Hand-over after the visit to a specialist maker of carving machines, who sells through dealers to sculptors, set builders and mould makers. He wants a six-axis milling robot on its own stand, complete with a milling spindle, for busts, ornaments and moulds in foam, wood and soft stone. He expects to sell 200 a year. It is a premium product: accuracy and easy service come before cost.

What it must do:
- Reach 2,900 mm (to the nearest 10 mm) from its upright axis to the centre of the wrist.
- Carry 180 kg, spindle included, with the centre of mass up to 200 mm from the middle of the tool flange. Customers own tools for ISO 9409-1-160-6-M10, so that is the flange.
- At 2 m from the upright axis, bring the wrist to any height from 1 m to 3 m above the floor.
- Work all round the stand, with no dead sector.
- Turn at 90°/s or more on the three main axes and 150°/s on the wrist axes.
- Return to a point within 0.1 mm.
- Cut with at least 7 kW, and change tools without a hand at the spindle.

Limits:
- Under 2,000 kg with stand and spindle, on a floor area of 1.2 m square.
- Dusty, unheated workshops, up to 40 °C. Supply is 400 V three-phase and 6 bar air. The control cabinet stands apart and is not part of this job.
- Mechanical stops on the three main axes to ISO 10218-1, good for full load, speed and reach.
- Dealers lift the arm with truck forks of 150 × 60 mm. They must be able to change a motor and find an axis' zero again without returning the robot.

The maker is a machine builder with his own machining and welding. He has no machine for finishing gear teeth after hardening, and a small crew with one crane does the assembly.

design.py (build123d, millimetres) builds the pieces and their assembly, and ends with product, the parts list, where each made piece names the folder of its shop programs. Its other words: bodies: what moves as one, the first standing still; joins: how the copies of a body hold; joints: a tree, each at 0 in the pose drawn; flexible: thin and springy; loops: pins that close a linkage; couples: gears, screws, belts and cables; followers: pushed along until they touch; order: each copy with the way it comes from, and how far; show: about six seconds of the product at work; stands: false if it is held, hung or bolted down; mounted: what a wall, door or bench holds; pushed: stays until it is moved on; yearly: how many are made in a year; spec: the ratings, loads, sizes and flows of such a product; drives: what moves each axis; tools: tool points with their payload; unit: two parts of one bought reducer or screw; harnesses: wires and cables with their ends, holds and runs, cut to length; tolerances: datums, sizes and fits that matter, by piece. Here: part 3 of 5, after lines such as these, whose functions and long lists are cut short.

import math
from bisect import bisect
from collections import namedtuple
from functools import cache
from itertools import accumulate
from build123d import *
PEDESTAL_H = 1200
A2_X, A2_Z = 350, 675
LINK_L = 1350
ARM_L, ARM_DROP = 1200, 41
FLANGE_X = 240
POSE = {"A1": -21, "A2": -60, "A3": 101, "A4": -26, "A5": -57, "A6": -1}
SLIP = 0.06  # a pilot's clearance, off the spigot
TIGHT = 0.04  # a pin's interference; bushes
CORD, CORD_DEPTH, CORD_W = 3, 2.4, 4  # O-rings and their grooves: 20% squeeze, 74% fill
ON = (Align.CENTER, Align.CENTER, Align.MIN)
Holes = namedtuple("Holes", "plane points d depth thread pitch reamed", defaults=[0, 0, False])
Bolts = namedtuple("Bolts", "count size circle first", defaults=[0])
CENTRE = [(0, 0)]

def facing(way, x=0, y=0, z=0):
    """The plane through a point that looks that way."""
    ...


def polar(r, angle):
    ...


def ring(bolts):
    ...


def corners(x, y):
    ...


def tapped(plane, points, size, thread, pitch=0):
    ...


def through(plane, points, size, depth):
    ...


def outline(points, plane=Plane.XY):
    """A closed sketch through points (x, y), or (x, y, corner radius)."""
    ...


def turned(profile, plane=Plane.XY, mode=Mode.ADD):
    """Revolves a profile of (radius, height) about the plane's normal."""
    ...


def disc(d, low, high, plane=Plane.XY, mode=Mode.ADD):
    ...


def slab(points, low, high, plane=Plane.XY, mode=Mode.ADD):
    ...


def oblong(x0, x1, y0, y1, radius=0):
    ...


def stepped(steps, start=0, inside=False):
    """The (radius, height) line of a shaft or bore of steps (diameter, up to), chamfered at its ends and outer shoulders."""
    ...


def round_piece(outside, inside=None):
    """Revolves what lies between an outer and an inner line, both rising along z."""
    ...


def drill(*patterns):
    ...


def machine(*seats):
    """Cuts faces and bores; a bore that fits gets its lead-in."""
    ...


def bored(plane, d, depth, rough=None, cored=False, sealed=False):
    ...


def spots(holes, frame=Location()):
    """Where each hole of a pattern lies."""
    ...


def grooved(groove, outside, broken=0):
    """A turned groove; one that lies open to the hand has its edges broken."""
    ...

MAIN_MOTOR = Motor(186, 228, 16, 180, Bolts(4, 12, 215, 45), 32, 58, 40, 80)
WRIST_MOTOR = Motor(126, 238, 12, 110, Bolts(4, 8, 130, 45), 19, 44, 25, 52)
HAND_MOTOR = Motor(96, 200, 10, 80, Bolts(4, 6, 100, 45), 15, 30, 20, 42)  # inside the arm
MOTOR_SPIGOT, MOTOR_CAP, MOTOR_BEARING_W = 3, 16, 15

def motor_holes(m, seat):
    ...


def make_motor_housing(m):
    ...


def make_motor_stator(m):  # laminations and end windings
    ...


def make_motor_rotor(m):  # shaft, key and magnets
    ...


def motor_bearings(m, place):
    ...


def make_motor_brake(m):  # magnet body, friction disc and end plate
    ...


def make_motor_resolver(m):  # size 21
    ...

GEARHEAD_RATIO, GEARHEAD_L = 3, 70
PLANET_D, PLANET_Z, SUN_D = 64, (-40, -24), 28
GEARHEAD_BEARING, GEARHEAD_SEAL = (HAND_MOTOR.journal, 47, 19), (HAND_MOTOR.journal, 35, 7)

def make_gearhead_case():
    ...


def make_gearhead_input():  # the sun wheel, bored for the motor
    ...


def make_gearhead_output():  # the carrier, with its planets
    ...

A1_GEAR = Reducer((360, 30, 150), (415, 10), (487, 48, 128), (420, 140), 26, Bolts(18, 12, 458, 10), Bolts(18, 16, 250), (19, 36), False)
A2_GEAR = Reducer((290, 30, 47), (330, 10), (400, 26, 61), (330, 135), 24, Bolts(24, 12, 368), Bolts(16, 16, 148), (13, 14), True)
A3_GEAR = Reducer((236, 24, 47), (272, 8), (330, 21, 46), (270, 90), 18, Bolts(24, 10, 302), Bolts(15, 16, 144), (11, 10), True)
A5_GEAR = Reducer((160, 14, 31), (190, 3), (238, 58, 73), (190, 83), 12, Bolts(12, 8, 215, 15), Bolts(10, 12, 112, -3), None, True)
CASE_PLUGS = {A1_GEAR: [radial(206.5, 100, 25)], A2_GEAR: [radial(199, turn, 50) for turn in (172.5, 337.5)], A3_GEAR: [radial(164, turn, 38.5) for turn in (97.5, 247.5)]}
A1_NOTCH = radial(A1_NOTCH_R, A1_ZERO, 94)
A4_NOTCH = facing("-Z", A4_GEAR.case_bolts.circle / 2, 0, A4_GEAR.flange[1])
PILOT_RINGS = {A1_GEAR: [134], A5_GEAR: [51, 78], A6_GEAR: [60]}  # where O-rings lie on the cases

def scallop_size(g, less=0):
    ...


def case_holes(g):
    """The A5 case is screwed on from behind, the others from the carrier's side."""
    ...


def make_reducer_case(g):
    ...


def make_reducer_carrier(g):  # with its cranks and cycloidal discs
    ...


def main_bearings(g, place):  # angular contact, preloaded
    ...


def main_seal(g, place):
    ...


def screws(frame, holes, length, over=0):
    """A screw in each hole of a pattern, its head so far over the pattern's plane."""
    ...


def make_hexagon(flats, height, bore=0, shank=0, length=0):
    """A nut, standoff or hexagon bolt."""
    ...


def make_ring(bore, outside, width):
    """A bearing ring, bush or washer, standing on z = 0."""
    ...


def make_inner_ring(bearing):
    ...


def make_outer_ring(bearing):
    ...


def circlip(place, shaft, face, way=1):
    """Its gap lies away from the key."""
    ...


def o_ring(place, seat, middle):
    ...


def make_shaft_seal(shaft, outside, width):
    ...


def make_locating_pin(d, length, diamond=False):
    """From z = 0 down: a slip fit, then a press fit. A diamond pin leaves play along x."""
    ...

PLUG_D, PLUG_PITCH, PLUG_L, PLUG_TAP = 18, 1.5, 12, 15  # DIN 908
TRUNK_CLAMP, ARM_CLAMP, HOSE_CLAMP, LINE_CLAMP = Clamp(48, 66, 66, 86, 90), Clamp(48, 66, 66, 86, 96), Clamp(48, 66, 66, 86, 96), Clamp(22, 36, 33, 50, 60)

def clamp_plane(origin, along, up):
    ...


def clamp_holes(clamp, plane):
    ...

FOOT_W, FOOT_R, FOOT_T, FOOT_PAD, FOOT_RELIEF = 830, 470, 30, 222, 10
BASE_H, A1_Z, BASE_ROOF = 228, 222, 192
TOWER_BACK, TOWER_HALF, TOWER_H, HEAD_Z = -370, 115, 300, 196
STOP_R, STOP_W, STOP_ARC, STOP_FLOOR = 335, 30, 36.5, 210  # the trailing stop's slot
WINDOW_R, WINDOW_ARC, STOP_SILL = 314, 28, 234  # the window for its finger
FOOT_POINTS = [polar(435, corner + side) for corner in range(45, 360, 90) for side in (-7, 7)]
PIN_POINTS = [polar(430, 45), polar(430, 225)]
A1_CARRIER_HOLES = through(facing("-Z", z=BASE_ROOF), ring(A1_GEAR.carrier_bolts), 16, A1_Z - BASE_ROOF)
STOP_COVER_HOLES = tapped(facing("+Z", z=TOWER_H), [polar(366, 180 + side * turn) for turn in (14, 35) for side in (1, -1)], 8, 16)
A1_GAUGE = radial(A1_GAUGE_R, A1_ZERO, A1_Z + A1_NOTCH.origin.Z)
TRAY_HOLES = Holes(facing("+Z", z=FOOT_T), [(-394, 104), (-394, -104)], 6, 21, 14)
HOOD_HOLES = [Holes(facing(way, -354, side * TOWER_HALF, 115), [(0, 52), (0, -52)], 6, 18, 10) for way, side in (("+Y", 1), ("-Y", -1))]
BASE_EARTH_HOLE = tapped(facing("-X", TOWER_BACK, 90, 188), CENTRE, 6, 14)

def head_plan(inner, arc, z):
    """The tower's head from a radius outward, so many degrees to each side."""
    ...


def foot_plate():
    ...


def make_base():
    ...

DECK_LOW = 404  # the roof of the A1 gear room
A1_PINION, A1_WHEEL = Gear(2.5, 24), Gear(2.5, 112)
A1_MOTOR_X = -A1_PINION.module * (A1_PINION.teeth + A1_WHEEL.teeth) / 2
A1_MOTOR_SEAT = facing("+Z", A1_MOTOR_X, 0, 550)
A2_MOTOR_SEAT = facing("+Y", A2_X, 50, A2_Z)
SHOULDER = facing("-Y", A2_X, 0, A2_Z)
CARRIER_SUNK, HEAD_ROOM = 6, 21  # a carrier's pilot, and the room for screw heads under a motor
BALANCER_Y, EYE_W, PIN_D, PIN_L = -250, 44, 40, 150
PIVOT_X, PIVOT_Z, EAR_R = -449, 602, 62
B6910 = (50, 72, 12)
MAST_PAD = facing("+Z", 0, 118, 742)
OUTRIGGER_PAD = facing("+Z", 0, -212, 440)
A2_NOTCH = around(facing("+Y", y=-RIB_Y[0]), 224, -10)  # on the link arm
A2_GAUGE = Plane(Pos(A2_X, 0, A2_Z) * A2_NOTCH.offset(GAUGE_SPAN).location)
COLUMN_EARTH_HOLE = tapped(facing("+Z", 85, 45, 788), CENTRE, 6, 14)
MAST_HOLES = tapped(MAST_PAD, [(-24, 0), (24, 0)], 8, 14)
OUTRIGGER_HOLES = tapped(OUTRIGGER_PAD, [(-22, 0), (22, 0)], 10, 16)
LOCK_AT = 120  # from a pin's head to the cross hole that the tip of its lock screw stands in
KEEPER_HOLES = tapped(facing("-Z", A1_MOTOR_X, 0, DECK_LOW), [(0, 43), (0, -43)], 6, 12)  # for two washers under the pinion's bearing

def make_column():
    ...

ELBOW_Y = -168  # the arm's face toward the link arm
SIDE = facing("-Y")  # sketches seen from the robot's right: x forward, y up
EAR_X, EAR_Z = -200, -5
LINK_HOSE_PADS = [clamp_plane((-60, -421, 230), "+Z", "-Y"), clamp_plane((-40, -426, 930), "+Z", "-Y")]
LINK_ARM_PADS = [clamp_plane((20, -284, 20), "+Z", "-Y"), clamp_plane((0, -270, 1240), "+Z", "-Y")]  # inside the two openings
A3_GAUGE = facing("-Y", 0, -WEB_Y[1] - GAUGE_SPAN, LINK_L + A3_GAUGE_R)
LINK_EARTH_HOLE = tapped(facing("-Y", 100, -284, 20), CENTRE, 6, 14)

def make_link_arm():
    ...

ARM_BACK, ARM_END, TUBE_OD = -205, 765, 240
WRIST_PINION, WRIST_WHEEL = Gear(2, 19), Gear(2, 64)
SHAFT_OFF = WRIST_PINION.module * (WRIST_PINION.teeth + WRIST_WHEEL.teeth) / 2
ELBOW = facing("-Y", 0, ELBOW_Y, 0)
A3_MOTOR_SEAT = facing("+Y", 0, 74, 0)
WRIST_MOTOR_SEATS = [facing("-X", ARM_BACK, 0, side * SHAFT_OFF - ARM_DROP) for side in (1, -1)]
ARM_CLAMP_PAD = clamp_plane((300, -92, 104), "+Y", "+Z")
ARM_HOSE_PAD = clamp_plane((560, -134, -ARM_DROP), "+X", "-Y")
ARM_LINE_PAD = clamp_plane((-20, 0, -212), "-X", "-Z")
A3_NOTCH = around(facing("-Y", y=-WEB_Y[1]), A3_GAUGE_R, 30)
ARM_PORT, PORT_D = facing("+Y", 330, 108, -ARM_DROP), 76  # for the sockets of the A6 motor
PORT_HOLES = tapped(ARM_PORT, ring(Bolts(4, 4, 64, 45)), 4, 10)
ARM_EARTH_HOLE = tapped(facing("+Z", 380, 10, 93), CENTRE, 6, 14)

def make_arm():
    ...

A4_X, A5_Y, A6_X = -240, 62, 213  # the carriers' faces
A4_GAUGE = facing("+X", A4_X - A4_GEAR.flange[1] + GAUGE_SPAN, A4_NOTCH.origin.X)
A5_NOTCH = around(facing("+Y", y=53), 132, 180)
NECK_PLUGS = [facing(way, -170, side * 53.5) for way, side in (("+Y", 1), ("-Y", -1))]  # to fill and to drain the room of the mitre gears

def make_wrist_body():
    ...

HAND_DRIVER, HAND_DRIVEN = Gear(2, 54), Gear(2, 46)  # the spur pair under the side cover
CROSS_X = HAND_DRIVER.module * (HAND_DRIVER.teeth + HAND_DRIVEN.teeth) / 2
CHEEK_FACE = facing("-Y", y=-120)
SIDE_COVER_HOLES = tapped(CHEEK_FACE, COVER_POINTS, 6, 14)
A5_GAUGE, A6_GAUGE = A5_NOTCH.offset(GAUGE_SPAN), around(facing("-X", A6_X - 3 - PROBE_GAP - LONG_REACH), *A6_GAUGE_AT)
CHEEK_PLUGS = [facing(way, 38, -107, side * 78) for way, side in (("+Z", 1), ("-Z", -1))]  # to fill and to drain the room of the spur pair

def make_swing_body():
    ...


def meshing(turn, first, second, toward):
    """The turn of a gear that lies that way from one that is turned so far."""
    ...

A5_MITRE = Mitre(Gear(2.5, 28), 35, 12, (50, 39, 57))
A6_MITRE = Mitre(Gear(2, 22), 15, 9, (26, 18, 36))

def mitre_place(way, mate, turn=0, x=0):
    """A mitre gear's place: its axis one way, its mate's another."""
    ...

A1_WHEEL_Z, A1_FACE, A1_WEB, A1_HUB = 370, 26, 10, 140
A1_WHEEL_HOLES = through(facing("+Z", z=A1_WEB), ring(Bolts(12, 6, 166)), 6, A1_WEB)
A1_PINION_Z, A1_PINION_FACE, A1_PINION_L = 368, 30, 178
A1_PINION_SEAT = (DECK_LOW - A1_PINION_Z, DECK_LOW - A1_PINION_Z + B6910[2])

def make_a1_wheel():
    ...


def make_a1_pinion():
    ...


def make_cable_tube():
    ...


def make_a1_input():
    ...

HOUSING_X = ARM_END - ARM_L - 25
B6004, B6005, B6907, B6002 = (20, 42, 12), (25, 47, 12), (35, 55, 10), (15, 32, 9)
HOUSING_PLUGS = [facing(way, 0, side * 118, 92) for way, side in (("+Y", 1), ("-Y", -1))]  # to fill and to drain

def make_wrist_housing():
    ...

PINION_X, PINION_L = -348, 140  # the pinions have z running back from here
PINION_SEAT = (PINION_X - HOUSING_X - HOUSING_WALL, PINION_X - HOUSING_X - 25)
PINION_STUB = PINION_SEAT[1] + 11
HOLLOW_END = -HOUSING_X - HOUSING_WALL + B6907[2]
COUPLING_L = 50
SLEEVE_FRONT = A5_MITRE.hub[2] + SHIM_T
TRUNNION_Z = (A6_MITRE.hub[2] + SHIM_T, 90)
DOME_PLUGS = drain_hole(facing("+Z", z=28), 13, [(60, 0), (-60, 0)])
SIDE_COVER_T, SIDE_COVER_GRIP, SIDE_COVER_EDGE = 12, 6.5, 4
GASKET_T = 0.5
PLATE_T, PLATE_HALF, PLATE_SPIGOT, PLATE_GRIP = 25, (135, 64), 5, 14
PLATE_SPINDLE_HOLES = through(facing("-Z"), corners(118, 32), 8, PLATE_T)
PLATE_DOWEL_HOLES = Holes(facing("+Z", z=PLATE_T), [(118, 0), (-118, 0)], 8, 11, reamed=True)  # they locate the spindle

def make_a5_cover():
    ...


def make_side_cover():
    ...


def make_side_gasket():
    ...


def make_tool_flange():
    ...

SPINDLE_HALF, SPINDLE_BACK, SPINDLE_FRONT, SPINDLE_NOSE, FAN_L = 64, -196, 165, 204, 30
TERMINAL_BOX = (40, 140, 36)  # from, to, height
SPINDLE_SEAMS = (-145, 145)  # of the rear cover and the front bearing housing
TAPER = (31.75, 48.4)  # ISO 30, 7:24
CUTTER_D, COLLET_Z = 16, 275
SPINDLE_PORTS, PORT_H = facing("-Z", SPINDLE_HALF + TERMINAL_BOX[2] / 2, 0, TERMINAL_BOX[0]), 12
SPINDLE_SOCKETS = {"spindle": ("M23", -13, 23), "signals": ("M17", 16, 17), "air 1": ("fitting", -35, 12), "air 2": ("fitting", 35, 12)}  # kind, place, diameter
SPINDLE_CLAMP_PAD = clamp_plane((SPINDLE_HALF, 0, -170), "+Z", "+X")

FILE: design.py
SPINDLE_HOLES = [tapped(facing("-X", -SPINDLE_HALF), [(y, x) for x, y in PLATE_SPINDLE_HOLES.points], 8, 17), clamp_holes(LINE_CLAMP, SPINDLE_CLAMP_PAD)]
SPINDLE_JOURNAL = [(40, -60), (78, 110), (54, SPINDLE_NOSE)]


def spindle_section(z, less=0):
    with BuildSketch(Plane.XY.offset(z)) as shape:
        Rectangle(2 * (SPINDLE_HALF - less), 2 * (SPINDLE_HALF - less))
        chamfer(shape.vertices(), 20)
    return shape.sketch


def taper_line():
    return [(TAPER[0] / 2 - TAPER[1] * 7 / 48, SPINDLE_NOSE - TAPER[1]), (TAPER[0] / 2, SPINDLE_NOSE)]


def make_spindle_body():
    seams = [extrude(spindle_section(z, -1) - spindle_section(z, 1), 1) for z in SPINDLE_SEAMS]
    with BuildPart() as spindle:
        loft([spindle_section(SPINDLE_BACK), spindle_section(SPINDLE_FRONT - 10), spindle_section(SPINDLE_FRONT, 6)], ruled=True)
        round_piece(stepped([(108, SPINDLE_FRONT + 12), (98, SPINDLE_NOSE - 10), (78, SPINDLE_NOSE - 2)], SPINDLE_FRONT - 1))
        turned([(0, -121), (20.03, -121), (20.03, -60.1), (39.5, -60.1), (39.5, 110.1), (27.03, 110.1), (27.03, SPINDLE_NOSE), (0, SPINDLE_NOSE)], mode=Mode.SUBTRACT)
        for side in (1, -1):  # cooling air leaves by these slots
            slab(oblong(-30, 30, side * 55, side * 58), SPINDLE_BACK, SPINDLE_FRONT, mode=Mode.SUBTRACT)
            flank = facing("+Y" if side > 0 else "-Y", 0, side * SPINDLE_HALF)  # a sunk field and a plugged port on each flank
            slab(oblong(14, 36, 5 * side, -85 * side, 4), -1.5, 0, flank, Mode.SUBTRACT)
            drill(Holes(flank, [(8, -125 * side)], 12, 2))
        add(seams, mode=Mode.SUBTRACT)
        drill(*SPINDLE_HOLES, Holes(facing("+Z", z=SPINDLE_NOSE - 10), ring(Bolts(8, 5, 88)), 6, 4),
              Holes(facing("-X", -SPINDLE_HALF), [(y, x) for x, y in PLATE_DOWEL_HOLES.points], 8, 11))
    return spindle.part


def make_spindle_fan():
    with BuildPart() as fan:
        extrude(spindle_section(SPINDLE_BACK), -FAN_L)
        fillet(fan.edges().group_by(Axis.Z)[0], 5)
        disc(118, SPINDLE_BACK - FAN_L + 3, SPINDLE_BACK, mode=Mode.SUBTRACT)
        with BuildSketch(Plane.XY.offset(SPINDLE_BACK - FAN_L)):
            for r in range(54, 20, -8):
                Circle(r)
                Circle(r - 5, mode=Mode.SUBTRACT)
            for turn in (45, 135):
                Rectangle(120, 5, rotation=turn, mode=Mode.SUBTRACT)
        extrude(amount=3, mode=Mode.SUBTRACT)
        disc(42, SPINDLE_BACK - FAN_L + 3, SPINDLE_BACK - 3)
    return fan.part


def make_spindle_terminal_box():
    back, front, height = TERMINAL_BOX
    with BuildPart() as box:
        slab([(SPINDLE_HALF, back), (SPINDLE_HALF + height, back, 3), (SPINDLE_HALF + height, back + 26, 6), (SPINDLE_HALF + 20, back + 36, 6), (SPINDLE_HALF + 18, front, 8),
              (SPINDLE_HALF, front)], -43, 43, SIDE)
        for _, y, d in SPINDLE_SOCKETS.values():
            disc(d, 0, PORT_H, Plane(SPINDLE_PORTS.location * Pos(0, y)))
        drill(Holes(facing("+X", SPINDLE_HALF + 20, 0, 106), corners(34, 22), 7, 4))  # its sunk screws
    return box.part


def make_spindle_shaft():
    with BuildPart() as shaft:
        round_piece(stepped(SPINDLE_JOURNAL, -120))
        turned([(0, SPINDLE_NOSE - TAPER[1]), *taper_line(), (0, SPINDLE_NOSE)], mode=Mode.SUBTRACT)
    return shaft.part


def make_tool_holder():
    """ISO 30 with an ER32 collet and nut."""
    with BuildPart() as holder:
        round_piece([*taper_line(), (TAPER[0] / 2, SPINDLE_NOSE + 3), *stepped([(50, 212), (43, 217), (50, 222), (40, COLLET_Z - 23), (50, COLLET_Z)], SPINDLE_NOSE + 3)])
        with BuildSketch(Plane.XY.offset(COLLET_Z)):
            with PolarLocations(25, 6):
                Rectangle(5, 6)
        extrude(amount=-12, mode=Mode.SUBTRACT)
        disc(CUTTER_D - TIGHT, COLLET_Z - 40, COLLET_Z, mode=Mode.SUBTRACT)
    return holder.part


def make_cutter():
    tip, r = COLLET_Z + 60, CUTTER_D / 2
    with BuildPart() as cutter:
        turned([(0, COLLET_Z - 40), (r, COLLET_Z - 40), (r, tip, r - 0.2), (0, tip)])
        for side in (1, -1):
            slab([(side * 1.5, 0), (side * 10, -side * 1.5), (side * 10, side * 8), (side * 3, side * 8)], tip - 48, tip, mode=Mode.SUBTRACT)
    return cutter.part


# ---------------------------------------------------------------- balancer: z along the rod, from the pivot or from the rod's eye
# Nitrogen at 115 bar; oil to 125 bar with the link arm upright, which rises to 174 bar, 36.5 kN and 7100 N m with it level.
# A stroke at full speed ends at 214 bar at 20 C and at 247 bar at 55 C, three quarters of the rupture disc's 330.
# The pins can stand 599 to 849 apart. A2 asks 602 to 823, and its forward buffer meets the column at 827.
BARREL_D, BARREL_BORE, ROD_D = 73, 63, 36
EYE_R, EYE_FLAT, BUSH = 70, 56, (PIN_D, 44, 40)
BARREL_Z = (70, 338)
CAP_FLOOR, PISTON_BOSS = BARREL_Z[0] + 2, (32, 12)  # the boss behind the piston dips into the cap: diameter, length
CAP_LINES = (stepped([(BARREL_D + 9, BARREL_Z[0]), (BARREL_BORE - 0.4, CAP_FLOOR)], EYE_FLAT),
             [(0, CAP_FLOOR - PISTON_BOSS[1] - 1), *[(PISTON_BOSS[0] / 2 + 2, CAP_FLOOR - depth) for depth in (PISTON_BOSS[1] + 1, 0)]])
GLAND_SEAT = 65  # wider than the bore, so that the piston's seal passes clear of the oil ways
BARREL_LINES = ([(BARREL_D / 2, z) for z in BARREL_Z],
                [(BARREL_BORE / 2, BARREL_Z[0]), (BARREL_BORE / 2, BARREL_Z[1] - 4), (GLAND_SEAT / 2, BARREL_Z[1])])
BREATHER = facing("+X", BARREL_D / 2 + 4.5, 0, (EYE_FLAT + BARREL_Z[0]) / 2)
CAP_HOLE = Holes(BREATHER, CENTRE, 8, 25, 10, 1)  # it vents the dry side
MANIFOLD_Z, FLASK_X, OIL_WAY_Z = (322, 368), 103, 346  # the accumulators are screwed in clear of the welded barrel
COLLAR_D, COLLAR_Z = 95, 300
MANIFOLD_HALF = [(136, -22, 6), (136, 22, 6), (72, 22, 12), (46, 52, 10)]
MANIFOLD = [*MANIFOLD_HALF, (-46, 52, 10), (-72, 22, 12), *[(-x, -y, r) for x, y, r in MANIFOLD_HALF], (46, -52, 10), (72, -22, 12)]
GLAND_BOLTS, GLAND_T = Bolts(4, 10, 84, 45), 15
OIL_WAYS = [facing(way, side * 136, 0, OIL_WAY_Z) for way, side in (("+X", 1), ("-X", -1))]
GAUGE_PORT = facing("-Y", -FLASK_X, -22, OIL_WAY_Z)
FLASK_PORTS = Holes(facing("-Z", z=MANIFOLD_Z[0]), [(FLASK_X, 0), (-FLASK_X, 0)], PLUG_D, 24, PLUG_TAP, PLUG_PITCH)
MANIFOLD_HOLES = [FLASK_PORTS, *[Holes(p, CENTRE, PLUG_D, 20, PLUG_TAP, PLUG_PITCH) for p in OIL_WAYS], *[Holes(p, CENTRE, 12, 112) for p in OIL_WAYS],
                  Holes(GAUGE_PORT, CENTRE, 10, 20, 12, 1), tapped(facing("+Z", z=MANIFOLD_Z[1]), ring(GLAND_BOLTS), 10, 18)]
MANIFOLD_SEATS = [bored(facing("+Z", z=MANIFOLD_Z[1]), GLAND_SEAT, 32, 0, sealed=True), bored(facing("-Z", z=COLLAR_Z), BARREL_D + 0.1, BARREL_Z[1] - COLLAR_Z, 0)]
# Piston and rod run on split guide rings and touch no metal. Sizes are bore, outside and width
ROD_SEAL, PISTON_SEAL, WIPER = (ROD_D, 46, 7), (BARREL_BORE - 10, BARREL_BORE, 7), (ROD_D, 44, 4)
ROD_GUIDE, PISTON_GUIDE, BACK_UP, METAL_GAP = (ROD_D + SLIP, 39, 9.5), (BARREL_BORE - 3, BARREL_BORE - SLIP, 9.5), (GLAND_SEAT - 2 * CORD_DEPTH, GLAND_SEAT, 1.4), 0.3
GLAND_START, GLAND_END, GLAND_RING = 354, 410, (GLAND_SEAT, 359)
GLAND_LINES = (stepped([(GLAND_SEAT - SLIP, MANIFOLD_Z[1]), (102, MANIFOLD_Z[1] + GLAND_T), (60, GLAND_END - 12), (50, GLAND_END)], GLAND_START),
               stepped([(ROD_D + METAL_GAP, GLAND_END)], GLAND_START, True))

GLAND_GROOVE = (BACK_UP[0], GLAND_RING[1] - CORD_W / 2, GLAND_RING[1] + CORD_W / 2 + BACK_UP[2])
ROD_GUIDE_Z, ROD_SEAL_Z, WIPER_Z = (357, 387), 372, 403
ROD_GROOVES = [*[(ROD_GUIDE[1], z, z + ROD_GUIDE[2] + 0.2) for z in ROD_GUIDE_Z], (ROD_SEAL[1], ROD_SEAL_Z, ROD_SEAL_Z + ROD_SEAL[2] + 0.5), (WIPER[1], WIPER_Z, WIPER_Z + WIPER[2])]
GLAND_HOLES = through(facing("+Z", z=MANIFOLD_Z[1] + GLAND_T), ring(GLAND_BOLTS), 10, GLAND_T)
ROD_Z, ROD_FLATS = (-503, -85), (32, 16)  # the flats: across, length
ROD_LINE = [(ROD_D / 2 - 1.8, ROD_Z[0]), (ROD_D / 2, ROD_Z[0] + 5), (ROD_D / 2, ROD_Z[1])]  # the gland goes on over the taper
ROD_HOLES = [tapped(facing(way, z=z), CENTRE, 20, 34) for way, z in zip(("-Z", "+Z"), ROD_Z)]
# The piston has z running back from the rod's end. Its thread is blind, so that no oil can pass through it
PISTON_L, PISTON_PILOT, PISTON_SEAL_Z, PISTON_GUIDE_Z, PISTON_STUD_L = 24, 8, 12, -1, 50
PISTON_END = PISTON_L + PISTON_BOSS[1]
PISTON_LINES = (stepped([(50, -4), (BARREL_BORE - METAL_GAP, PISTON_L), (PISTON_BOSS[0], PISTON_END)], -PISTON_PILOT),
                [*stepped([(ROD_D + SLIP, 0)], -PISTON_PILOT, True)[:2], ((ROD_D + SLIP) / 2, 0), (0, 0)])
PISTON_GROOVES = [(PISTON_SEAL[0], PISTON_SEAL_Z, PISTON_SEAL_Z + PISTON_SEAL[2] + 0.5), (PISTON_GUIDE[0], PISTON_GUIDE_Z, PISTON_GUIDE_Z + PISTON_GUIDE[2] + 0.2)]
PISTON_HOLES = [Holes(facing("-Z"), CENTRE, 20, 27, 24), Holes(facing("+Z", z=PISTON_L), [(21, 0), (-21, 0)], 5, 5)]  # for its stud and a pin spanner
ROD_EYE_R, ROD_EYE_W, ROD_STUD_L = 44, 46, 60
ROD_EYE_HOLE = tapped(facing("+X", -ROD_Z[1], 0, ROD_EYE_W / 2), CENTRE, 20, 34)
PIN_LINE = stepped([(PIN_D - SLIP, 0), (62, 6), (48, 8)], -PIN_L)
PIN_HOLE = Holes(facing("+X", PIN_D / 2, 0, -LOCK_AT), CENTRE, 10.5, 11)
EYE_SEAT, ROD_EYE_SEAT = [bored(facing("+Z", z=width), BUSH[1], width + 1, 0) for width in (EYE_W, ROD_EYE_W)]
EYE_SHAPE, ROD_EYE_SHAPE = (EYE_R, EYE_FLAT, 36), (ROD_EYE_R, -ROD_Z[1], 21)


def eye_outline(r, flat, half):
    with BuildSketch() as eye:
        with BuildLine():
            neck = Polyline(polar(r, 60), (flat, half), (flat, -half), polar(r, -60))
            ThreePointArc(neck @ 0, (-r, 0), neck @ 1)
        make_face()
    return eye.sketch


def make_cylinder_eye():
    with BuildPart() as eye:
        extrude(eye_outline(*EYE_SHAPE), EYE_W, dir=(0, 0, 1))
        machine(EYE_SEAT)
    return eye.part


def make_cylinder_cap():
    with BuildPart() as cap:
        round_piece([(0, EYE_FLAT), *CAP_LINES[0]], CAP_LINES[1])
        drill(CAP_HOLE)
    return cap.part


def make_cylinder_barrel():
    with BuildPart() as barrel:
        round_piece(*BARREL_LINES)
    return barrel.part


def make_manifold():
    with BuildPart() as manifold:
        slab(MANIFOLD, *MANIFOLD_Z)
        disc(COLLAR_D, COLLAR_Z, MANIFOLD_Z[0])
        machine(*MANIFOLD_SEATS)
        drill(*MANIFOLD_HOLES)
    return manifold.part


def make_gland():
    with BuildPart() as gland:
        round_piece(*GLAND_LINES)
        grooved(GLAND_GROOVE, GLAND_SEAT)
        for groove in ROD_GROOVES:
            grooved(groove, ROD_D)
        drill(GLAND_HOLES)
    return gland.part


def make_piston_rod():
    with BuildPart() as rod:
        round_piece(ROD_LINE)
        for side in (1, -1):
            slab(oblong(side * ROD_FLATS[0] / 2, side * ROD_D, -ROD_D, ROD_D), ROD_Z[1] - ROD_FLATS[1], ROD_Z[1], mode=Mode.SUBTRACT)
        drill(*ROD_HOLES)
    return rod.part


def make_piston():
    with BuildPart() as piston:
        round_piece(PISTON_LINES[0] + [(0, PISTON_END)], PISTON_LINES[1])
        for groove in PISTON_GROOVES:
            grooved(groove, BARREL_BORE)
        drill(*PISTON_HOLES)
    return piston.part


def make_piston_seal():
    """A U-cup that is open toward z = 0; its outer lip presses on the bore."""
    bore, outside, width = PISTON_SEAL
    r, h = bore / 2, (outside - bore) / 2
    with BuildPart() as seal:
        turned([(r + a * h, b * width) for a, b in ((0, 0), (0.25, 0), (0.25, 0.6), (0.6, 0.6), (0.7, 0.1), (0.9, 0.1), (1.08, 0.3), (0.95, 1), (0, 1))])
    return seal.part


@cache
def make_guide_ring(size):
    band = make_ring(*size)
    with BuildPart() as guide:
        add(band)
        slab(oblong(0, size[1], -1, 1), 0, size[2], mode=Mode.SUBTRACT)
    return guide.part


@cache
def make_balancer_pin():
    with BuildPart() as pin:
        round_piece(PIN_LINE)
        drill(PIN_HOLE)
    return pin.part


def make_rod_eye():
    with BuildPart() as eye:
        extrude(eye_outline(*ROD_EYE_SHAPE), ROD_EYE_W, dir=(0, 0, 1))
        machine(ROD_EYE_SEAT)
        drill(ROD_EYE_HOLE)
    return eye.part


def make_port_fitting(height):
    """The capped filling valve, or the holder of the rupture disc."""
    nut = make_hexagon(24, 7, shank=PLUG_D, length=PLUG_L)
    with BuildPart() as fitting:
        add(nut)
        round_piece(stepped([(14, 9), (19, height)], 6))
    return fitting.part


@cache
def make_accumulator():
    nut = make_hexagon(36, 16, shank=PLUG_D, length=PLUG_L)
    with BuildPart() as flask:
        add(nut)
        turned([(0, 15), (17, 15), (17, 34), (63, 44, 52), (63, 188, 52), (17, 198), (17, 214, 3), (0, 214)])
        turned([(62, 111), (64, 114), (64, 118), (62, 121)])  # the seam of its two halves
        turned([(0, -PLUG_L), (5, -PLUG_L), (5, 39), (56, 50, 46), (56, 182, 46), (0, 193)], mode=Mode.SUBTRACT)
    return flask.part


def make_pressure_gauge():
    nut = make_hexagon(14, 10, shank=10, length=10)
    with BuildPart() as gauge:
        add(nut)
        turned([(0, 9), (26, 9, 3), (26, 34, 1), (23, 34), (23, 32), (0, 32)])
    return gauge.part


# ---------------------------------------------------------------- stop of A1
# At full speed, load and reach the arm brings 5.3 kJ, its motor's rotor 1.4 and the drive 1.0 more. A block of honeycomb at each end of the slot
# crushes over 70 mm at 100 kN, which with the shoe's friction takes 8.2 kJ. It is renewed after a crash; the drive's peak, 36 kN there, leaves it whole.
# The dog then bears 135 kN, half of what makes it yield: a tenon in a scallop of the case takes the force, and four screws its moment.
DOG_T, DOG_W, DOG_R, DOG_ARC, TENON_H = 34, 40, 304, 33, 20
DOG_HOLES = through(facing("-Z"), [polar(A1_GEAR.case_bolts.circle / 2, k * A1_GEAR.case_bolts.first) for k in (-3, -1, 1, 3)], 12, DOG_T)
# The greased shoe is 56 long and is pushed 46 off its middle, so it would jam only at a friction of 0.6
SHOE_H, SHOE_ARC, SHOE_R = TOWER_H - STOP_FLOOR - 0.5, 4.8, (STOP_R - STOP_W / 2 + 0.15, STOP_R + STOP_W / 2 - 0.15)
FINGER_R, FINGER_TURN, FINGER_Z = 278, 6.3, STOP_SILL - STOP_FLOOR + 1  # the dog lies flat on the finger when it is turned so far from it
STOP_TRAVEL, PAD_T, CRUSH_W, CRUSH_H = 11.7, 10, STOP_W - 1, 88  # degrees to each side, as far as the rubber pad on a block's face
PAD_ARC = STOP_TRAVEL + SHOE_ARC
STOP_COVER_T, STOP_COVER_R, STOP_COVER_ARC = 6, 272, 39.5
NIPPLE_HOLE = Holes(facing("+Z", -STOP_R, 0, STOP_COVER_T), [(2, 35)], 8, 11, 8, 1)


def dog_outline():
    foot = A1_GEAR.case_bolts.circle / 2 - 2
    with BuildSketch() as dog:
        SlotArc(Edge.make_circle(foot, start_angle=-DOG_ARC, end_angle=DOG_ARC), 36)
        with Locations((DOG_R, 0)):
            RectangleRounded(DOG_R - foot, DOG_W, 8, align=(Align.MAX, Align.CENTER))
        fillet([dog.vertices().sort_by_distance((foot + 18, side * DOG_W / 2, 0))[0] for side in (1, -1)], 24)
    return dog.sketch


def tenon_outline():
    with BuildSketch() as tenon:
        with Locations((A1_GEAR.flange[0] / 2, 0)):
            RectangleRounded(*scallop_size(A1_GEAR, 0.2))
    return tenon.sketch


def make_stop_dog():
    with BuildPart() as dog:
        extrude(dog_outline(), DOG_T, dir=(0, 0, 1))
        extrude(tenon_outline(), DOG_T + TENON_H, dir=(0, 0, 1))
        drill(DOG_HOLES)
    return dog.part


def shoe_outline(finger):
    """A piece of a ring about A1, with or without the finger that the dog drags along."""
    turn = math.radians(FINGER_TURN)
    tip, root = [r * math.tan(turn) - DOG_W / 2 / math.cos(turn) for r in (FINGER_R, STOP_R)]
    wedge = outline([(0, -root), (0, root), (FINGER_R - STOP_R, tip, 4), (FINGER_R - STOP_R, -tip, 4)])
    with BuildSketch() as shoe:
        with Locations((-STOP_R, 0)):
            Circle(SHOE_R[1])
            Circle(SHOE_R[0], mode=Mode.SUBTRACT)
            Polygon((0, 0), polar(400, -SHOE_ARC), polar(400, SHOE_ARC), align=None, mode=Mode.INTERSECT)
        if finger:
            add(wedge)
            fillet([shoe.vertices().sort_by_distance((-STOP_W / 2, side * root, 0))[0] for side in (1, -1)], 11)
    return shoe.sketch


def make_trailing_stop():
    with BuildPart() as stop:
        extrude(shoe_outline(True), SHOE_H - FINGER_Z, dir=(0, 0, 1))
        extrude(shoe_outline(False), FINGER_Z, dir=(0, 0, -1))
    return stop.part


@cache
def make_stop_pad():
    with BuildPart() as pad:
        Box(CRUSH_W - 4, CRUSH_H - 4, PAD_T, align=ON)
    return pad.part


@cache
def make_crush_block():
    with BuildPart() as block:
        with BuildSketch():
            SlotArc(Edge.make_circle(STOP_R, start_angle=0, end_angle=STOP_ARC - PAD_ARC), CRUSH_W)
            split(bisect_by=facing("+Y", y=PAD_T))
        extrude(amount=CRUSH_H / 2, both=True)
    return block.part


def make_stop_cover(threads=(NIPPLE_HOLE,)):
    with BuildPart() as cover:
        extrude(head_plan(STOP_COVER_R, STOP_COVER_ARC, 0), STOP_COVER_T, dir=(0, 0, 1))
        drill(through(facing("+Z", z=STOP_COVER_T), STOP_COVER_HOLES.points, 8, STOP_COVER_T), *threads)
    return cover.part


# ---------------------------------------------------------------- pedestal
POST_W, POST_WALL, SOLE_W, SOLE_T, TOP_T = 600, 10, 1000, 25, 39.5
POST_H = PEDESTAL_H - SOLE_T - TOP_T
GUSSET, GUSSET_Y = [(0, 14), (14, 0), (105, 0), (105, 16), (16, 170), (0, 170)], 200
POST_HOLE = 440
PEDESTAL_EDGE = 1.5  # the chamfer on cut edges that lie open to the hand
ANCHOR_HOLE, ANCHOR_POINTS = 26, [*corners(440, 440), (440, 0), (0, 440), (-440, 0), (0, -440)]  # for M20 floor anchors
TOP_HOLES = [through(facing("+Z", z=TOP_T), FOOT_POINTS, 24, TOP_T), Holes(facing("+Z", z=TOP_T), PIN_POINTS, 20, 26, reamed=True)]


def sole_plate():
    with BuildSketch() as plate:
        RectangleRounded(SOLE_W, SOLE_W, 40)
        Circle(POST_HOLE / 2, mode=Mode.SUBTRACT)
        with Locations(*ANCHOR_POINTS):
            Circle(ANCHOR_HOLE / 2, mode=Mode.SUBTRACT)
    return plate.sketch


def make_pedestal_sole():
    with BuildPart() as sole:
        extrude(sole_plate(), SOLE_T)
        chamfer(sole.faces().sort_by(Axis.Z)[-1].outer_wire().edges(), PEDESTAL_EDGE)
    return sole.part


@cache
def make_pedestal_wall():
    with BuildPart() as wall:
        slab(oblong(-POST_W / 2, POST_W / 2 - POST_WALL, 0, POST_H), 0, POST_WALL)
        chamfer(wall.edges().group_by(Axis.Z)[-1].sort_by(Axis.X)[0], PEDESTAL_EDGE)  # the post's corner; the other edges are welded
    return wall.part


@cache
def make_pedestal_gusset():
    with BuildPart() as gusset:
        slab(GUSSET, 0, POST_WALL)
    return gusset.part


def make_pedestal_top():
    with BuildPart() as top:
        extrude(foot_plate(), TOP_T)
        chamfer(top.faces().filter_by(Axis.Z).edges(), PEDESTAL_EDGE)
        disc(POST_HOLE, 0, TOP_T, mode=Mode.SUBTRACT)
        drill(*TOP_HOLES)
    return top.part


# ---------------------------------------------------------------- sheet metal
# An angle lies on z = 0 from x = start and turns up, its outer face at x = reach. Holes are in its foot (x, y) and in its leg (y, z).
Angle = namedtuple("Angle", "t radius width start reach height")
MAST = Angle(6, 8, 90, -18, 77, 66)
MAST_CLAMP_PAD = clamp_plane((MAST.reach, 0, 48), "+Z", "+X")
MAST_FOOT = [(y, x) for x, y in MAST_HOLES.points]
OUTRIGGER = Angle(8, 10, 76, -18, 196, 214)
OUTRIGGER_ARM_PAD = clamp_plane((132, 0, OUTRIGGER.t), "+Y", "+Z")
OUTRIGGER_HOSE_PAD = clamp_plane((OUTRIGGER.reach - OUTRIGGER.t, 0, 162), "+Y", "-X")
OUTRIGGER_FOOT = [(y, x) for x, y in OUTRIGGER_HOLES.points]
TRAY = Angle(4, 4, 228, -TOWER_BACK + 2, 590, 166)  # its x runs backward from A1
TONGUE = oblong(215, TRAY.start, -90, 90)
TRAY_CLAMP_PAD = clamp_plane((235, 0, TRAY.t), "-X", "+Z")
PANEL = facing("+X", TRAY.reach)
MOTOR_INLET, MOTOR_INLET_CUT = (0, 138), (112, 36)  # size 24B
INLET_HOLES = Holes(PANEL, [(x, MOTOR_INLET[1] + z) for x, z in corners(65, 16)], 4, 9, 6)
# The spindle's power (M23), its signals (M17) and the data (M12) each have a size of their own.
SPINDLE_INLET, SIGNAL_INLET, DATA_INLET, AIR_INLETS = (0, 84), (40, 84), (-40, 24), [(74, 84), (96, 84)]
BOARD_SIZE, BOARD_T, BOARD_X, STANDOFF_H = (84, 170), 1.6, 480, 5
BOARD_POINTS = [*corners(37, 80), (37, 0), (-37, 0)]
RESOLVER_SOCKETS = (-60, -39, -18, 18, 39, 60)  # along the board's front edge
DATA_SOCKET, PEG_X, PEG_Y = -60, 37.3, 2.4  # the pegs of the Micro-Fit sockets
DATA_PINS = ["+24V", "GND", "BUS_A", "BUS_B"]
STANDOFF_HOLES = Holes(facing("+Z", BOARD_X, 0, TRAY.t), BOARD_POINTS, 3, 8, 6)
EARTH_HOLE = through(facing("-X", TRAY.reach - TRAY.t, -85, 84), CENTRE, 6, TRAY.t)
# All earths meet on a terminal bar, upright on a bared strip inside the panel
EARTH_BAR, EARTH_BAR_SIZE, EARTH_WAYS, EARTH_PITCH = facing("-X", TRAY.reach - TRAY.t, -104, 108), (9, 110, 8), 12, 7.5
EARTH_BAR_HOLES = Holes(EARTH_BAR, [(0, 50), (0, -50)], 4, 9, 6)
# The board lies in a sealed box on the tray; its cables come in through glands
BOX_X, BOX_HALF, BOX_H, BOX_WALL, BOX_FLOOR, LID_T, LID_GASKET_T = (385, 580), 95, 34, 8, 3, 3, 1
BOX, BOX_ROOM = [oblong(BOX_X[0] + less, BOX_X[1] - less, less - BOX_HALF, BOX_HALF - less, r) for less, r in ((0, 6), (BOX_WALL, 11))]
LID_HOLES = tapped(facing("+Z", sum(BOX_X) / 2, 0, BOX_H), [*corners(91, 88.5), (0, 91), (0, -91), (93.5, 0), (-93.5, 0)], 3, 8)
BOX_FLOOR_HOLES = through(facing("+Z", BOARD_X, 0, BOX_FLOOR), BOARD_POINTS, 3, BOX_FLOOR)
BOX_GLAND_HOLES = Holes(facing("-X", BOX_X[0], 0, 14), [(-y, 0) for y in RESOLVER_SOCKETS], 12, 14, 11.5, 1.5)
BOX_INLET_HOLE = Holes(facing("+X", BOX_X[1], 0, -TRAY.t), [DATA_INLET], 16, 14, 11.5, 1.5)
TRAY_CLAMP_HOLES = through(TRAY_CLAMP_PAD, clamp_holes(TRUNK_CLAMP, TRAY_CLAMP_PAD).points, 6, TRAY.t)
HOOD_T, HOOD_EAR = 2, (-340, 18, 152)  # the ears reach x, from z to z
PORT_T, PORT_SOCKETS = 2, [(0, -13), (0, 13)]  # power and resolver
MAST_DRILLED = [through(facing("+Z", z=MAST.t), MAST_FOOT, 8, MAST.t), clamp_holes(TRUNK_CLAMP, MAST_CLAMP_PAD)]
OUTRIGGER_DRILLED = [through(facing("+Z", z=OUTRIGGER.t), OUTRIGGER_FOOT, 10, OUTRIGGER.t), clamp_holes(ARM_CLAMP, OUTRIGGER_ARM_PAD), clamp_holes(HOSE_CLAMP, OUTRIGGER_HOSE_PAD)]
TRAY_DRILLED = [through(facing("+Z", z=TRAY.t), [(-x, y) for x, y in TRAY_HOLES.points], 6, TRAY.t), TRAY_CLAMP_HOLES, INLET_HOLES, STANDOFF_HOLES, EARTH_HOLE, EARTH_BAR_HOLES,
                Holes(PANEL, [DATA_INLET], 20, TRAY.t + 1)]


def resolver_nets(axis):
    return [f"EXC{axis}", "GND", f"SIN{axis}_A", f"SIN{axis}_B", f"COS{axis}_A", f"COS{axis}_B", f"TEMP{axis}", "GND"]


def angle_section(a):
    outer = a.radius + a.t
    return [(a.start, 0), (a.reach, 0, outer), (a.reach, a.height), (a.reach - a.t, a.height), (a.reach - a.t, a.t, a.radius), (a.start, a.t)]


def make_trunk_bracket():
    with BuildPart() as bracket:
        slab(angle_section(MAST), -MAST.width / 2, MAST.width / 2, SIDE)
        drill(*MAST_DRILLED)
    return bracket.part


def make_outrigger():
    with BuildPart() as bracket:
        slab(angle_section(OUTRIGGER), -OUTRIGGER.width / 2, OUTRIGGER.width / 2, SIDE)
        drill(*OUTRIGGER_DRILLED)
    return bracket.part


def make_socket_plate():
    with BuildPart() as plate:
        with BuildSketch():
            Circle(PORT_D / 2 - 1)
            with Locations(*PORT_SOCKETS):
                Circle(8.2, mode=Mode.SUBTRACT)
        extrude(amount=PORT_T)
        drill(through(facing("+Z", z=PORT_T), PORT_HOLES.points, 4, PORT_T))
    return plate.part


def panel_cutouts():
    with BuildSketch() as cutouts:
        with Locations(MOTOR_INLET):
            RectangleRounded(*MOTOR_INLET_CUT, 3)
        for point, radius in ((SPINDLE_INLET, 10.2), (SIGNAL_INLET, 8.2)):
            with Locations(point):
                Circle(radius)
        with Locations(*AIR_INLETS):
            Circle(7.2)
    return cutouts.sketch


def make_connector_tray():
    with BuildPart() as tray:
        slab(angle_section(TRAY), -TRAY.width / 2, TRAY.width / 2, SIDE)
        slab(TONGUE, 0, TRAY.t)
        extrude(PANEL * panel_cutouts(), -TRAY.t, mode=Mode.SUBTRACT)
        drill(*TRAY_DRILLED)
    return tray.part


def make_connector_hood():
    inner, outer, top = TOWER_HALF, TOWER_HALF + HOOD_T, TRAY.height + 1
    reach, low, high = HOOD_EAR
    with BuildPart() as hood:
        slab([(outer, 0), (outer, top + HOOD_T, 2 * HOOD_T), (-outer, top + HOOD_T, 2 * HOOD_T), (-outer, 0), (-inner, 0), (-inner, top, HOOD_T), (inner, top, HOOD_T), (inner, 0)],
             -TRAY.reach, TOWER_BACK - 1, facing("+X"))
        for side in (1, -1):
            slab(oblong(side * inner, side * outer, low, high), TOWER_BACK - 1, reach, facing("+X"))
        drill(*[through(Plane(Pos(0, 0, -FOOT_T) * h.plane.offset(HOOD_T).location), h.points, 6, HOOD_T) for h in HOOD_HOLES])
    return hood.part


def make_board_box():
    with BuildPart() as box:
        slab(BOX, 0, BOX_H)
        slab(BOX_ROOM, BOX_FLOOR, BOX_H, mode=Mode.SUBTRACT)
        drill(LID_HOLES, BOX_FLOOR_HOLES, BOX_GLAND_HOLES, BOX_INLET_HOLE)
    return box.part


def make_box_lid(thick=LID_T):
    with BuildPart() as lid:
        slab(BOX, 0, thick)
        drill(through(LID_HOLES.plane.offset(thick - BOX_H), LID_HOLES.points, 3, thick))
    return lid.part


def make_box_gasket():
    blank = make_box_lid(LID_GASKET_T)
    with BuildPart() as gasket:
        add(blank)
        slab(BOX_ROOM, 0, LID_GASKET_T, mode=Mode.SUBTRACT)
    return gasket.part


@cache
def make_cable_gland():
    """M12x1.5, closed on its cable."""
    nut = make_hexagon(14, 5, shank=12, length=6)
    with BuildPart() as gland:
        add(nut)
        turned([(0, 4), (5.8, 4), (5.8, 7), (7, 7), (7, 19, 3), (0, 19)])
        disc(5.5, -6, 19, mode=Mode.SUBTRACT)
        disc(8, -6, 10, mode=Mode.SUBTRACT)
    return gland.part


def make_resolver_board():
    with BuildPart() as board:
        with BuildSketch():
            Rectangle(*BOARD_SIZE)
            with Locations(*BOARD_POINTS):
                Circle(1.6, mode=Mode.SUBTRACT)
            with Locations((-PEG_X, DATA_SOCKET), *[(PEG_X, y + side * PEG_Y) for y in RESOLVER_SOCKETS for side in (1, -1)]):
                Circle(1.5, mode=Mode.SUBTRACT)
        extrude(amount=BOARD_T)
    return board.part


def make_motor_inlet():
    w, h = MOTOR_INLET_CUT
    with BuildPart() as inlet:
        slab(oblong(-70, 70, -22, 22, 4), 0, 5)
        slab(oblong(-59, 59, -21, 21, 5), 5, 29)
        slab(oblong(-w / 2 + 0.5, w / 2 - 0.5, -h / 2 + 0.5, h / 2 - 0.5, 3), -12, 0)
        slab(oblong(-53, 53, -17, 17, 2), 14, 29, mode=Mode.SUBTRACT)
        drill(through(facing("+Z", z=5), [(x, z - MOTOR_INLET[1]) for x, z in INLET_HOLES.points], 4, 5))
    return inlet.part


def make_earth_bar():
    """Each way takes one wire, under a screw from the side."""
    wide, _, thick = EARTH_BAR_SIZE
    ways = [(k - (EARTH_WAYS - 1) / 2) * EARTH_PITCH for k in range(EARTH_WAYS)]
    with BuildPart() as bar:
        Box(*EARTH_BAR_SIZE, align=ON)
        for y in ways:
            disc(5.2, 1, thick, facing("+Z", 0, y), Mode.SUBTRACT)
            disc(6, 0, 3, facing("-X", -wide / 2, y, thick / 2))
        drill(through(facing("+Z", z=thick), EARTH_BAR_HOLES.points, 4, thick))
    return bar.part


@cache
def make_bulkhead(thread, coupling, air_way=0, length=14):
    """A round socket with its insert, or an air coupling, for the panel."""
    nut = make_hexagon(max(coupling + 1, thread + 3), 5, shank=thread, length=length)
    with BuildPart() as bulkhead:
        add(nut)
        round_piece(stepped([(coupling, 22)], 4), stepped([(min(thread, coupling) - 4, 22)], 4, True))
        disc(min(thread, coupling) - 3, 4, 21)
        if air_way:
            disc(air_way, -14, 21, mode=Mode.SUBTRACT)
    return bulkhead.part


# ---------------------------------------------------------------- where everything stands
BASE = Location((0, 0, PEDESTAL_H), (0, 0, -90))
COLUMN = BASE * Rot(0, 0, POSE["A1"])
LINK = COLUMN * Location((A2_X, 0, A2_Z), (0, POSE["A2"] + 90, 0))
ARM = LINK * Location((0, 0, LINK_L), (0, POSE["A3"] - 90, 0))
FORE = ARM * Pos(ARM_L, 0, -ARM_DROP)
WRIST = FORE * Rot(POSE["A4"], 0, 0)
SWING = WRIST * Rot(0, POSE["A5"], 0)
HAND = SWING * Rot(POSE["A6"], 0, 0)
FLANGE = HAND * facing("+X", FLANGE_X).location
SPINDLE = HAND * facing("+Y", FLANGE_X + PLATE_T + SPINDLE_HALF).location
HOUSING = FORE * facing("+X", HOUSING_X).location
FLIP = Rot(180, 0, 0)

EYE_FROM_PIVOT = (COLUMN.inverse() * LINK * Pos(EAR_X, 0, EAR_Z)).position - Vector(PIVOT_X, 0, PIVOT_Z)
CYLINDER = COLUMN * Location((PIVOT_X, BALANCER_Y, PIVOT_Z), (0, math.degrees(math.atan2(EYE_FROM_PIVOT.X, EYE_FROM_PIVOT.Z)), 0))
ROD = CYLINDER * Pos(0, 0, EYE_FROM_PIVOT.length)
CYLINDER_EYE, ROD_EYE = [frame * Plane((0, 0, 0), x_dir=(0, 0, neck), z_dir=(0, 1, 0)).location for frame, neck in ((CYLINDER, 1), (ROD, -1))]

A1_CASE, A1_CARRIER = [frame * Pos(0, 0, A1_Z) for frame in (COLUMN, BASE)]
A2_CASE, A2_CARRIER = LINK * facing("-Y", y=CARRIER_SUNK).location, COLUMN * SHOULDER.offset(-CARRIER_SUNK).location
A3_CASE, A3_CARRIER = [frame * ELBOW.offset(-CARRIER_SUNK).location for frame in (LINK * Pos(0, 0, LINK_L), ARM)]
A4_CASE, A4_CARRIER = [frame * facing("-X", A4_X).location for frame in (FORE, WRIST)]
A5_CASE, A5_CARRIER = [frame * facing("+Y", y=A5_Y).location for frame in (SWING, WRIST)]
A6_CASE, A6_CARRIER = [frame * facing("-X", A6_X).location for frame in (SWING, HAND)]
DOME = A5_CASE * Pos(0, 0, A5_GEAR.flange[2])

# Motors, each turned so that its sockets face its cables.
MAIN_MOTORS = [COLUMN * A1_MOTOR_SEAT.location * Rot(0, 0, 90) * FLIP, COLUMN * A2_MOTOR_SEAT.location * Rot(0, 0, 180) * FLIP, ARM * A3_MOTOR_SEAT.location * Rot(0, 0, 90) * FLIP]
WRIST_MOTORS = [ARM * seat.location * FLIP for seat in WRIST_MOTOR_SEATS]
A6_MOTOR = HOUSING * Pos(0, 0, -GEARHEAD_L)

# Gears and shafts, each turned to mesh with the one before.
A1_WHEEL_AT = COLUMN * Pos(0, 0, A1_WHEEL_Z)
A1_PINION_AT = COLUMN * Location((A1_MOTOR_X, 0, A1_PINION_Z), (0, 0, meshing(0, A1_WHEEL, A1_PINION, 180)))
MAIN_ROTORS = [A1_PINION_AT * Pos(0, 0, A1_MOTOR_SEAT.origin.Z - A1_PINION_Z) * FLIP, A2_CARRIER * Pos(0, 0, CARRIER_SUNK - A2_MOTOR_SEAT.origin.Y),
               A3_CARRIER * Pos(0, 0, ELBOW_Y + CARRIER_SUNK - A3_MOTOR_SEAT.origin.Y)]
COAXIAL = mitre_place("-X", "+Y")
HOLLOW, INNER = WRIST * COAXIAL, WRIST * mitre_place("-X", "-Y")
GEARHEAD_SHAFTS = INNER * Pos(0, 0, -HOUSING_X) * FLIP
PINIONS = [FORE * COAXIAL * Location((0, -side * SHAFT_OFF, -PINION_X), (0, 0, meshing(-POSE["A4"], WRIST_WHEEL, WRIST_PINION, -90 * side))) for side in (1, -1)]
FRONT_BEARINGS, REAR_BEARINGS = [[pinion * Pos(0, 0, z) for pinion in PINIONS] for z in (PINION_SEAT[0], PINION_SEAT[1] - B6004[2])]
LONG_SHAFTS = [pinion * Pos(0, 0, PINION_STUB) for pinion in PINIONS]
A5_INPUT = WRIST * mitre_place("+Y", "-X", 180 / A5_MITRE.gear.teeth)
HALF_TOOTH = 180 / A6_MITRE.gear.teeth
DRIVEN_TURN = meshing(180 + HALF_TOOTH + POSE["A5"], HAND_DRIVER, HAND_DRIVEN, 0)
CROSS_SHAFTS = [WRIST * mitre_place("-Y", "-X", HALF_TOOTH), SWING * mitre_place("-Y", "+X", DRIVEN_TURN, CROSS_X)]
A6_INPUT = SWING * mitre_place("+X", "-Y", HALF_TOOTH - DRIVEN_TURN, CROSS_X)
TRUNNIONS = [WRIST * facing("-Y").location, SWING * facing("-Y", CROSS_X).location]
CROSS_BEARINGS = [trunnion * Pos(0, 0, z) for trunnion in TRUNNIONS for z in (TRUNNION_Z[0], TRUNNION_Z[1] - B6002[2])]
HOLLOW_BEARINGS = [HOLLOW * Pos(0, 0, z) for z in (SLEEVE_FRONT, HOLLOW_END - B6907[2])]

TRAY_AT = BASE * Location((0, 0, FOOT_T), (0, 0, 180))
PANEL_AT, PORT_AT, BOX_AT = TRAY_AT * PANEL.location, ARM * ARM_PORT.location, TRAY_AT * Pos(0, 0, TRAY.t)
MAST_AT, OUTRIGGER_AT = [COLUMN * pad.location * Rot(0, 0, -90) for pad in (MAST_PAD, OUTRIGGER_PAD)]
TRUNK_CLAMPS = [TRAY_AT * TRAY_CLAMP_PAD.location, MAST_AT * MAST_CLAMP_PAD.location]
ARM_CLAMPS = [OUTRIGGER_AT * OUTRIGGER_ARM_PAD.location, *[LINK * pad.location for pad in LINK_ARM_PADS], ARM * ARM_CLAMP_PAD.location]
HOSE_CLAMPS = [OUTRIGGER_AT * OUTRIGGER_HOSE_PAD.location, *[LINK * pad.location for pad in LINK_HOSE_PADS], ARM * ARM_HOSE_PAD.location]
LINE_CLAMPS = [ARM * ARM_LINE_PAD.location, SPINDLE * SPINDLE_CLAMP_PAD.location]
QUARTERS = [Rot(0, 0, turn) for turn in range(0, 360, 90)]
A1_CASE_HOLES = case_holes(A1_GEAR)
STOP_COVER_AT = BASE * Pos(0, 0, TOWER_H)
STOP_ENDS = [BASE * Location((0, 0, STOP_FLOOR + CRUSH_H / 2), (turn, 0, 180 + PAD_ARC)) for turn in (0, 180)]
GAUGES = [frame * plane.location for frame, plane in ((COLUMN, A2_GAUGE), (LINK, A3_GAUGE), (WRIST, A4_GAUGE), (SWING, A5_GAUGE))]
LONG_GAUGES = [BASE * A1_GAUGE.location, SWING * A6_GAUGE.location]
NOTCHES = [frame * plane.location for frame, plane in ((A1_CASE, A1_NOTCH), (LINK, A2_NOTCH), (ARM, A3_NOTCH), (A4_CASE, A4_NOTCH), (WRIST, A5_NOTCH))]

DRAINS = [*[frame * plane.location for frame, planes in ((A1_CASE, CASE_PLUGS[A1_GEAR]), (A2_CASE, CASE_PLUGS[A2_GEAR]), (A3_CASE, CASE_PLUGS[A3_GEAR]), (HOUSING, HOUSING_PLUGS),
                                                         (WRIST, NECK_PLUGS), (SWING, CHEEK_PLUGS)) for plane in planes], *spots(DOME_PLUGS, DOME)]
EARTHS = [frame * hole.plane.location for frame, hole in ((TRAY_AT, EARTH_HOLE), (BASE, BASE_EARTH_HOLE), (COLUMN, COLUMN_EARTH_HOLE), (LINK, LINK_EARTH_HOLE), (ARM, ARM_EARTH_HOLE))]
COUPLING_AT = INNER * Pos(0, 0, -HOUSING_X - MOTOR_SPIGOT - 1 - COUPLING_L)
PISTON_AT = ROD * Pos(0, 0, ROD_Z[0]) * FLIP
CABLE_GLANDS = spots(BOX_GLAND_HOLES, BOX_AT)

if __name__ == "__main__":
    assembly = Compound(children=[
        Location() * make_pedestal_sole(),  # Pedestal sole-1
        *[side * facing("+X", POST_W / 2 - POST_WALL, 0, SOLE_T).location * make_pedestal_wall() for side in QUARTERS],  # Pedestal wall
        *[end * side * facing("-Y", POST_W / 2, y + POST_WALL / 2).location * make_pedestal_gusset()
          for end in (Pos(0, 0, SOLE_T), Pos(0, 0, SOLE_T + POST_H) * FLIP) for side in QUARTERS for y in (GUSSET_Y, -GUSSET_Y)],  # Pedestal gusset
        BASE * Pos(0, 0, -TOP_T) * make_pedestal_top(),  # Pedestal top-1
        BASE * Pos(*PIN_POINTS[0], 25) * make_locating_pin(20, 50),  # Base pin-1
        BASE * Location((*PIN_POINTS[1], 25), (0, 0, 45)) * make_locating_pin(20, 50, True),  # Base diamond pin-1
        *[BASE * Pos(*p, z) * make_ring(25, 44, 4) for z in (FOOT_T, -TOP_T - 4) for p in FOOT_POINTS],  # Base washer
        *[BASE * Pos(*p, FOOT_T + 4) * make_hexagon(36, 15, shank=24, length=110) for p in FOOT_POINTS],  # Base bolt
        *[BASE * Pos(*p, -TOP_T - 4) * FLIP * make_hexagon(36, 21.5, 24) for p in FOOT_POINTS],  # Base nut

        BASE * make_base(),  # Base-1
        COLUMN * make_column(),  # Column-1
        LINK * make_link_arm(),  # Link arm-1
        ARM * make_arm(),  # Arm-1
        HOUSING * make_wrist_housing(),  # Wrist housing-1
        WRIST * make_wrist_body(),  # Wrist body-1
        SWING * make_swing_body(),  # Swing body-1
        DOME * make_a5_cover(),  # A5 cover-1
        SWING * CHEEK_FACE.location * make_side_gasket(),  # Side gasket-1
        SWING * CHEEK_FACE.offset(GASKET_T).location * make_side_cover(),  # Side cover-1
        *screws(SWING, SIDE_COVER_HOLES, 16, GASKET_T + SIDE_COVER_GRIP),  # Side cover screw
        FLANGE * make_tool_flange(),  # Tool flange-1

        *[place * make_motor_housing(MAIN_MOTOR) for place in MAIN_MOTORS],  # Main motor housing
        *[place * make_motor_stator(MAIN_MOTOR) for place in MAIN_MOTORS],  # Main motor stator
        *[place * make_motor_rotor(MAIN_MOTOR) for place in MAIN_ROTORS],  # Main motor rotor
        *[bearing for place in MAIN_MOTORS for bearing in motor_bearings(MAIN_MOTOR, place)],  # Main motor bearing
        *[place * make_motor_brake(MAIN_MOTOR) for place in MAIN_MOTORS],  # Main motor brake
        *[place * make_motor_resolver(MAIN_MOTOR) for place in MAIN_MOTORS],  # Main motor resolver
        *[screw for place in MAIN_MOTORS for screw in screws(place, motor_holes(MAIN_MOTOR, facing("-Z")), 35, MAIN_MOTOR.flange)],  # Main motor screw
        *[place * make_motor_housing(WRIST_MOTOR) for place in WRIST_MOTORS],  # Wrist motor housing
        *[place * make_motor_stator(WRIST_MOTOR) for place in WRIST_MOTORS],  # Wrist motor stator
        *[place * Pos(0, 0, ARM_L + PINION_X - ARM_BACK) * FLIP * make_motor_rotor(WRIST_MOTOR) for place in PINIONS],  # Wrist motor rotor
        *[bearing for place in WRIST_MOTORS for bearing in motor_bearings(WRIST_MOTOR, place)],  # Wrist motor bearing
        *[place * make_motor_brake(WRIST_MOTOR) for place in WRIST_MOTORS],  # Wrist motor brake
        *[place * make_motor_resolver(WRIST_MOTOR) for place in WRIST_MOTORS],  # Wrist motor resolver
        *[screw for place in WRIST_MOTORS for screw in screws(place, motor_holes(WRIST_MOTOR, facing("-Z")), 25, WRIST_MOTOR.flange)],  # Wrist motor screw
        A6_MOTOR * make_motor_housing(HAND_MOTOR),  # A6 motor housing-1
        A6_MOTOR * make_motor_stator(HAND_MOTOR),  # A6 motor stator-1
        GEARHEAD_SHAFTS * Pos(0, 0, -GEARHEAD_L) * make_motor_rotor(HAND_MOTOR),  # A6 motor rotor-1
        *motor_bearings(HAND_MOTOR, A6_MOTOR),  # A6 motor bearing
        A6_MOTOR * make_motor_brake(HAND_MOTOR),  # A6 motor brake-1
        A6_MOTOR * make_motor_resolver(HAND_MOTOR),  # A6 motor resolver-1
        *screws(A6_MOTOR, motor_holes(HAND_MOTOR, facing("-Z")), 20 + GEARHEAD_L, HAND_MOTOR.flange),  # A6 motor screw
        HOUSING * make_gearhead_case(),  # A6 gearhead case-1
        HOUSING * Pos(0, 0, PLANET_Z[1]) * make_ring(*GEARHEAD_BEARING),  # A6 gearhead bearing-1
        HOUSING * Pos(0, 0, MOTOR_SPIGOT - 1 - GEARHEAD_SEAL[2]) * make_shaft_seal(*GEARHEAD_SEAL),  # A6 gearhead seal-1
        GEARHEAD_SHAFTS * make_gearhead_input(),  # A6 gearhead input-1
        GEARHEAD_SHAFTS * make_gearhead_output(),  # A6 gearhead output-1

        A1_CASE * make_reducer_case(A1_GEAR),  # A1 reducer case-1
        A1_CARRIER * make_reducer_carrier(A1_GEAR),  # A1 reducer carrier-1
        A1_CASE * make_a1_input(),  # A1 reducer input-1
        *main_bearings(A1_GEAR, A1_CASE),  # A1 main bearing
        main_seal(A1_GEAR, A1_CASE),  # A1 main seal-1
        *screws(A1_CASE, A1_CASE_HOLES, 100)[2:-2],  # A1 case screw
        *screws(BASE, A1_CARRIER_HOLES, 50),  # A1 carrier screw
        A1_WHEEL_AT * make_a1_wheel(),  # A1 wheel-1
        *screws(A1_WHEEL_AT, A1_WHEEL_HOLES, 16),  # A1 wheel screw
        A1_PINION_AT * make_a1_pinion(),  # A1 pinion-1
        COLUMN * Pos(A1_MOTOR_X, 0, DECK_LOW) * make_inner_ring(B6910),  # Bearing 6910 inner-1
        COLUMN * Pos(A1_MOTOR_X, 0, DECK_LOW) * make_outer_ring(B6910),  # Bearing 6910 outer-1
        circlip(A1_PINION_AT, B6910[0], A1_PINION_SEAT[1]),  # Circlip 50-1
        *[place * make_ring(6.4, 18, 1.6) for place in spots(KEEPER_HOLES, COLUMN)],  # Keeper washer
        *screws(COLUMN, KEEPER_HOLES, 12, 1.6),  # Keeper screw
        o_ring(A1_CASE, A1_GEAR.pilot[0], *PILOT_RINGS[A1_GEAR]),  # O-ring 415-1
        A1_CARRIER * Pos(0, 0, -6) * make_cable_tube(),  # Cable tube-1
